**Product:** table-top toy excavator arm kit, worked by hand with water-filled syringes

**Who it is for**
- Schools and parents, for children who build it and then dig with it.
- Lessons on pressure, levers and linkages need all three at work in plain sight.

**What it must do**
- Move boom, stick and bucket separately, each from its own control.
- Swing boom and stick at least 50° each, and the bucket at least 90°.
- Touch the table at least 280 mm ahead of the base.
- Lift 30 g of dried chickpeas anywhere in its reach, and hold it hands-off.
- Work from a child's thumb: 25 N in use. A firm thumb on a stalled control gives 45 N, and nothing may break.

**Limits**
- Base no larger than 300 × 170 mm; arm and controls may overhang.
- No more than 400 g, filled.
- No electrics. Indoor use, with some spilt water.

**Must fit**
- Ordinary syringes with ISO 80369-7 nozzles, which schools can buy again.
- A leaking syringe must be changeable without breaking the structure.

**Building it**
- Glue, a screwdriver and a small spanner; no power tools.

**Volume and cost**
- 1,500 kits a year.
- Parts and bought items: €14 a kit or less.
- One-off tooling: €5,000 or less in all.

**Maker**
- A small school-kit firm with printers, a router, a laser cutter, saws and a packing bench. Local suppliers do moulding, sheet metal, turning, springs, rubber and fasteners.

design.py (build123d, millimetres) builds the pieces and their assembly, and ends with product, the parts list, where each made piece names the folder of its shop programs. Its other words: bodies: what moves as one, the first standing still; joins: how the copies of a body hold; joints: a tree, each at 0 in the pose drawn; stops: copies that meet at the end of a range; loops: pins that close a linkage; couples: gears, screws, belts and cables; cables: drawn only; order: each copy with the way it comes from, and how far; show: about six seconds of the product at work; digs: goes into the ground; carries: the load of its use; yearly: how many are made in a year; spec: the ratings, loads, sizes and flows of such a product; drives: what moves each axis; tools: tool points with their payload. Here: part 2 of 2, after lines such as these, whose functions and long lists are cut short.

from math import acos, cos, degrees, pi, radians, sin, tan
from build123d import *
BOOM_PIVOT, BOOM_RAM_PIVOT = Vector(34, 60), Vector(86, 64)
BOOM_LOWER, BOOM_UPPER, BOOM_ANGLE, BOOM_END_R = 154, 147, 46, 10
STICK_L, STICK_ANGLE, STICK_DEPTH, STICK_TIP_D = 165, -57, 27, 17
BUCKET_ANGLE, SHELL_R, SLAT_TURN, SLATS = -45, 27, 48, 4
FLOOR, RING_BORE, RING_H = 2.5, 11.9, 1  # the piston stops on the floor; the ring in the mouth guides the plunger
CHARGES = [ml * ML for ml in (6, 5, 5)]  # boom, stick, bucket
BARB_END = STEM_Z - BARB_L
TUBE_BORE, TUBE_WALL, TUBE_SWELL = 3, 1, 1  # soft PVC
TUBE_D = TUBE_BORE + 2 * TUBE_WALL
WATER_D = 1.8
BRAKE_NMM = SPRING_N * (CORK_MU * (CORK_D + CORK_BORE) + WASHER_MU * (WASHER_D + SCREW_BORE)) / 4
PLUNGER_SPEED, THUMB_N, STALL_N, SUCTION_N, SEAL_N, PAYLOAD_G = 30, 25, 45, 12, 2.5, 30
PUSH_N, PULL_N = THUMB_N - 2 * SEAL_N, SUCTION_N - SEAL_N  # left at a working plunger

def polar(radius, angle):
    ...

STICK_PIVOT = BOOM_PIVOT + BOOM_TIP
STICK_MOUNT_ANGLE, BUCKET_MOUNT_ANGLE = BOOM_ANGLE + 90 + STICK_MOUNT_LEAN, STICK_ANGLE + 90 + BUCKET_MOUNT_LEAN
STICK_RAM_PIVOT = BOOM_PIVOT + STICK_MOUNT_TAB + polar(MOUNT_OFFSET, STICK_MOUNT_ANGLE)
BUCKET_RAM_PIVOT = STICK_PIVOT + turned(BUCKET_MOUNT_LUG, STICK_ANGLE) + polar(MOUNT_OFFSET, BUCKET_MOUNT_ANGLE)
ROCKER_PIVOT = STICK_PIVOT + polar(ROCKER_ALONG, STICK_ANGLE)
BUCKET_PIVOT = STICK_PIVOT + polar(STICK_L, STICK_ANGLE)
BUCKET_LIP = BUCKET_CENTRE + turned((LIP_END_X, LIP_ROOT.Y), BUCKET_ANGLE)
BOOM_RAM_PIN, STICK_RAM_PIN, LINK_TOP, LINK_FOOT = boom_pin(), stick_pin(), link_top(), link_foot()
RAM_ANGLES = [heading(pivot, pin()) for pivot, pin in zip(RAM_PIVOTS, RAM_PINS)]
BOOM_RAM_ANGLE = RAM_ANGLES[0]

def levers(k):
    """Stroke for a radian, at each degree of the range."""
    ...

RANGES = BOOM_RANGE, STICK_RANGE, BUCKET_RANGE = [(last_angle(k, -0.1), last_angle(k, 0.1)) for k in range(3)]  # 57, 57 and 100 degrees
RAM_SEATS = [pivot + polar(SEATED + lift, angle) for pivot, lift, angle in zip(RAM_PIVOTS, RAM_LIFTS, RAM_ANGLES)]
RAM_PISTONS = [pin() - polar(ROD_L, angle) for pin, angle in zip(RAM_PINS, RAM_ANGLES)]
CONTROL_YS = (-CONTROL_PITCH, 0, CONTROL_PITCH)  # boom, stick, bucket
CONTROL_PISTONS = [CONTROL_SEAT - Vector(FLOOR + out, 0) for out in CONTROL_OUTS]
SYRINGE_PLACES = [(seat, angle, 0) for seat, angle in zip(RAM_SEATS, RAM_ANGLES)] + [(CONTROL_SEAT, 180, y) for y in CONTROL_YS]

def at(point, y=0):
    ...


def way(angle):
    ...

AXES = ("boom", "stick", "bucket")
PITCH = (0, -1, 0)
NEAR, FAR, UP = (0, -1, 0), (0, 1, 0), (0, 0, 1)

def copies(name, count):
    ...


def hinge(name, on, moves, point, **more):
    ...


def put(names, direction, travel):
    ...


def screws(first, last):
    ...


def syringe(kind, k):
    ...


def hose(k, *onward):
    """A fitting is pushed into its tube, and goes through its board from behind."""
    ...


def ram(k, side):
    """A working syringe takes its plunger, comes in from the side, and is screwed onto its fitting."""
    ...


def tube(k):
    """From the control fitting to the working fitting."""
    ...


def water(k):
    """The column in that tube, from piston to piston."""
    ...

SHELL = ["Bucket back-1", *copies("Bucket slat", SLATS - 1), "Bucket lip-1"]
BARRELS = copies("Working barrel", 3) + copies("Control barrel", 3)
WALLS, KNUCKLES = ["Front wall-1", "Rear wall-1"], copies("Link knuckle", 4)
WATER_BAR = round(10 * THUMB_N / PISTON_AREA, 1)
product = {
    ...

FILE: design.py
    "joins": [  # the glue is PVA, on tabs and shoulders alike
        *[[tab, "Deck-1", "glue"] for tab in [*copies("Rail", 2), "Cross member-1", *WALLS, *copies("Cheek", 2)]],
        *[["Cross member-1", rail, "glue"] for rail in copies("Rail", 2)],
        *[["Lid-1", wall, "glue"] for wall in WALLS],
        *[[bar, cheek, "glue"] for bar in copies("Cheek bar", 2) for cheek in copies("Cheek", 2)],
        *[[tab, plate, "glue"] for tab in [*copies("Boom spacer", 4), "Stick syringe mount-1", "Long pin-2"] for plate in copies("Boom plate", 2)],
        *[[ring, plate, "glue"] for ring, plate in zip(copies("Spacer ring", 2), copies("Boom plate", 2))],
        ["Thrust washer-1", "Boom plate-1", "glue"],  # PVA over its whole face, set before the spring is tightened: this bond carries the brake's torque
        *[[tab, plate, "glue"] for tab in [*copies("Stick spacer", 2), "Bucket syringe mount-1", "Mount doubler-2"] for plate in copies("Stick plate", 2)],
        ["Mount doubler-1", "Stick syringe mount-1", "glue"], ["Mount doubler-2", "Bucket syringe mount-1", "glue"],
        *[[slat, side, "glue"] for slat in SHELL for side in copies("Bucket side", 2)],
        *[[ear, other, "glue"] for ear in copies("Bucket ear", 2) for other in ("Bucket back-1", "Long pin-4", "Short pin-3")],
        *[["Long pin-3", rocker, "glue"] for rocker in copies("Rocker", 2)],
        *[[knuckle, "Link-1", "glue"] for knuckle in KNUCKLES],
        # The rods' pins get one drop only: they are pushed out to change a syringe
        ["Long pin-1", "Boom plate-1", "glue"], ["Short pin-1", "Stick plate-1", "glue"], ["Short pin-2", "Rocker-1", "glue"],
        *[[end, fitting, "press"] for end, fitting in zip(copies("Tube end", 6), copies("Luer fitting", 6))],
        *[[fitting, barrel, "press"] for fitting, barrel in zip(copies("Luer fitting", 6), BARRELS)],  # the cones wedge, drawn home and locked by the lugs in the collar's thread
        *[[plunger, piston, "snap"] for plunger, piston in zip(copies("Working plunger", 3), copies("Working piston", 3))],
    ],
    "joints": [
        hinge("boom", "frame", "boom", BOOM_PIVOT, range=BOOM_RANGE, holds_by=["Thrust washer-1", "Cheek-1"]),
        hinge("stick", "boom", "stick", STICK_PIVOT, range=STICK_RANGE),
        hinge("bucket", "stick", "bucket", BUCKET_PIVOT, range=BUCKET_RANGE),
        hinge("rocker", "stick", "rocker", ROCKER_PIVOT),
        hinge("link", "rocker", "link", LINK_TOP),
        hinge("boom swivel", "frame", "boom mount", BOOM_RAM_PIVOT),
        hinge("boom nozzle", "boom mount", "boom barrel", BOOM_RAM_PIVOT, axis=way(BOOM_RAM_ANGLE)),  # the barrel is free to turn in its hole
        # The next two are rocking seats: the fitting's wings lie along the axis, and the board is caught between them and the collar
        hinge("stick swivel", "boom", "stick barrel", STICK_RAM_PIVOT),
        hinge("bucket swivel", "stick", "bucket barrel", BUCKET_RAM_PIVOT),
        *[{"name": f"{axis} ram", "type": "slide", "on": f"{axis} barrel", "moves": f"{axis} plunger", "at": at(point), "axis": way(angle)} for axis, point, angle in zip(AXES, RAM_PISTONS, RAM_ANGLES)],
        *[{"name": f"{axis} control", "type": "slide", "on": "frame", "moves": f"{axis} control", "at": at(point, y), "axis": (1, 0, 0)} for axis, point, y in zip(AXES, CONTROL_PISTONS, CONTROL_YS)],
    ],
    "stops": [  # an axis ends where a piston meets its floor: the working one in one direction, the control one in the other
        {"joint": axis, "at": angle, "between": [f"{kind} piston-{k}", f"{kind} barrel-{k}"]}
        for k, axis, kinds in zip((1, 2, 3), AXES, (("Working", "Control"), ("Control", "Working"), ("Control", "Working"))) for angle, kind in zip(RANGES[k - 1], kinds)
    ],
    "loops": [
        {"between": ["boom plunger", "boom"], "at": at(BOOM_RAM_PIN), "axis": PITCH},
        {"between": ["stick plunger", "stick"], "at": at(STICK_RAM_PIN), "axis": PITCH},
        {"between": ["link", "bucket"], "at": at(LINK_FOOT), "axis": PITCH},
        {"between": ["bucket plunger", "rocker"], "at": at(LINK_TOP), "axis": PITCH},
    ],
    "couples": [{"follows": f"{axis} control", "drive": f"{axis} ram", "ratio": 1, "cable": True} for axis in AXES],
    "drives": [  # rated: lifting, on the shortest lever of the range (the boom is pushed up, the others are sucked out); peak: pushed, on the longest
        {"joint": axis, "by": [f"Working barrel-{k + 1}", f"Working piston-{k + 1}"], "rated": round((force * min(levers(k)) - friction) / 1000, 2),
         "peak": round((PUSH_N * max(levers(k)) - friction) / 1000, 2), "speed": round(PLUNGER_SPEED * (RANGES[k][1] - RANGES[k][0]) / CHARGES[k])}
        for k, (axis, force, friction) in enumerate(zip(AXES, (PUSH_N, PULL_N, PULL_N), (BRAKE_NMM, 0, 0)))
    ],
    "tools": [{"on": "Bucket lip-1", "at": at(BUCKET_LIP), "payload_kg": PAYLOAD_G / 1000}],
    "digs": [*copies("Bucket side", 2), *SHELL, *copies("Bucket ear", 2)],
    # No electrics or sensors; the seals' friction and the boom's brake hold the pose.
    # The supply is the user's hand: 2 bar at a thumb's 25 N, under 1 bar of suction on the way back.
    # Three closed water lines of clear PVC, each from a control fitting to a working fitting: -y control to the boom (under the deck),
    # middle control to the stick (round the knee), +y control to the bucket (over the stick's tail).
    "cables": [
        *[{"d": TUBE_D, "finish": "clear", "through": tube(k)} for k in range(len(AXES))],
        *[{"d": WATER_D, "finish": "clear", "through": water(k)} for k in range(len(AXES))],  # water
    ],
    "order": [
        {"put": ["Cross member-1"]},
        put("Rail-1", NEAR, 10), put("Rail-2", FAR, 10), *screws(1, 2),
        put("Deck-1", UP, 10), *screws(3, 6),
        {"group": "box", "steps": [{"put": ["Lid-1"]}, put("Rear wall-1", (-1, 0, 0), 10), put("Front wall-1", (1, 0, 0), 10)]},
        put("@box", UP, 10),
        {"group": "bracket", "steps": [
            {"put": ["Cheek-1"]}, put("Boom syringe mount-1", FAR, 10), put("Cheek-2", FAR, 10), put(copies("Cheek bar", 2), UP, 15)]},
        put("@bracket", UP, 10),
        {"group": "boom", "steps": [
            {"put": ["Boom plate-1"]}, put("Thrust washer-1", NEAR, 10), put([*copies("Boom spacer", 4), "Stick syringe mount-1", "Spacer ring-1"], FAR, 10),
            put("Mount doubler-1", way(STICK_MOUNT_ANGLE), 40),
            {"group": "far plate", "steps": [{"put": ["Boom plate-2"]}, put("Spacer ring-2", NEAR, 10)]}, put("@far plate", FAR, 10)]},
        put("@boom", UP, 30),
        # A spanner holds the flange nut in the open foot, and the screw is driven until its spring is down to SPRING_FITTED; the lock nut only touches its washer
        put("Flange nut-1", (1, 0, 1), 25),
        {"group": "pivot", "steps": [{"put": ["Pivot screw-1"]}, put("Washer-2", FAR, 55), put("Pivot spring-1", FAR, 55), put("Washer-1", FAR, 55)]},
        put("@pivot", NEAR, 55), put("Washer-3", FAR, 15), put("Lock nut-1", FAR, 15),
        {"group": "stick", "steps": [
            {"put": ["Stick plate-1"]}, put([*copies("Stick spacer", 2), "Bucket syringe mount-1"], FAR, 10), put("Mount doubler-2", FAR, 25), put("Stick plate-2", FAR, 10)]},
        put("@stick", way(BOOM_ANGLE), 40), put("Long pin-2", NEAR, 35),
        {"group": "bucket", "steps": [
            {"put": ["Bucket side-1"]}, *[put(slat, FAR, 10) for slat in SHELL], put("Bucket side-2", FAR, 10), put(copies("Bucket ear", 2), way(BUCKET_ANGLE + 90), 10)]},
        put("@bucket", way(STICK_ANGLE), 40), put("Long pin-4", NEAR, 45),
        put("Rocker-1", NEAR, 10), put("Rocker-2", FAR, 10), put("Long pin-3", NEAR, 35),
        # The tubes are laid and flushed full. Each control syringe goes in filled a little over its mark, and is pushed down to it, so that water stands in the far fitting.
        *[step for k in (1, 2, 3) for step in (*hose(k + 3, (0, 0, 30)), put(syringe("Control", k), (-1, 0, 0), 80))],
        # Each working syringe is screwed on wet, with its piston on its floor; only then is its rod pumped out to its place and pinned
        *hose(1, at(polar(25, BOOM_RAM_ANGLE + 90)), (-5, 0, 40)), *ram(1, -1), put("Long pin-1", NEAR, 35),
        *hose(2, (-30, 0, 0)), *ram(2, 1), put("Short pin-1", NEAR, 30),
        *hose(3, (0, 0, 30)), *ram(3, 1),
        {"group": "link", "steps": [{"put": ["Link-1"]}, put(KNUCKLES[::2], NEAR, 10), put(KNUCKLES[1::2], FAR, 10)]},
        put("@link", (1, 0, 0), 30), put("Short pin-3", NEAR, 45), put("Short pin-2", NEAR, 30),
    ],
    "show": [
        {"move": {"stick": 45, "bucket": 80}, "seconds": 1.1},
        {"move": {"boom": -37}, "seconds": 1.1},
        {"move": {"boom": -35, "stick": 36, "bucket": 40}, "seconds": 0.6},
        {"move": {"boom": -34, "stick": 23, "bucket": -8}, "seconds": 0.6},
        {"move": {"boom": -5, "stick": 35}, "seconds": 0.9},
        {"move": {"bucket": 85}, "seconds": 1.1},
        {"move": {"boom": 0, "stick": 0, "bucket": 0}, "seconds": 1.1},
    ],
    "carries": [{"on": ["Bucket slat-3"], "newtons": PAYLOAD_G / 100}],
    "spec": {
        "grams": 376,
        "loads": [
            *[{"on": plunger, "newtons": THUMB_N, "way": (1, 0, 0)} for plunger in copies("Control plunger", 3)],
            *[{"on": BARRELS[k], "newtons": STALL_N - 2 * SEAL_N, "way": way(RAM_ANGLES[k] + 180), "at": at(RAM_SEATS[k])} for k in (1, 2)],  # a firm thumb on a stalled ram
            *[{"in": barrel, "bar": WATER_BAR} for barrel in BARRELS],
        ],
        "flows": [
            {"of": "water", "bar": WATER_BAR, "bore": WATER_D, "in": at(seat + polar(FLOOR + 1, angle), y), "out": at(seat + polar(BARB_END - TUBE_SWELL / 2, angle), y)}
            for seat, angle, y in SYRINGE_PLACES
        ],
    },
}
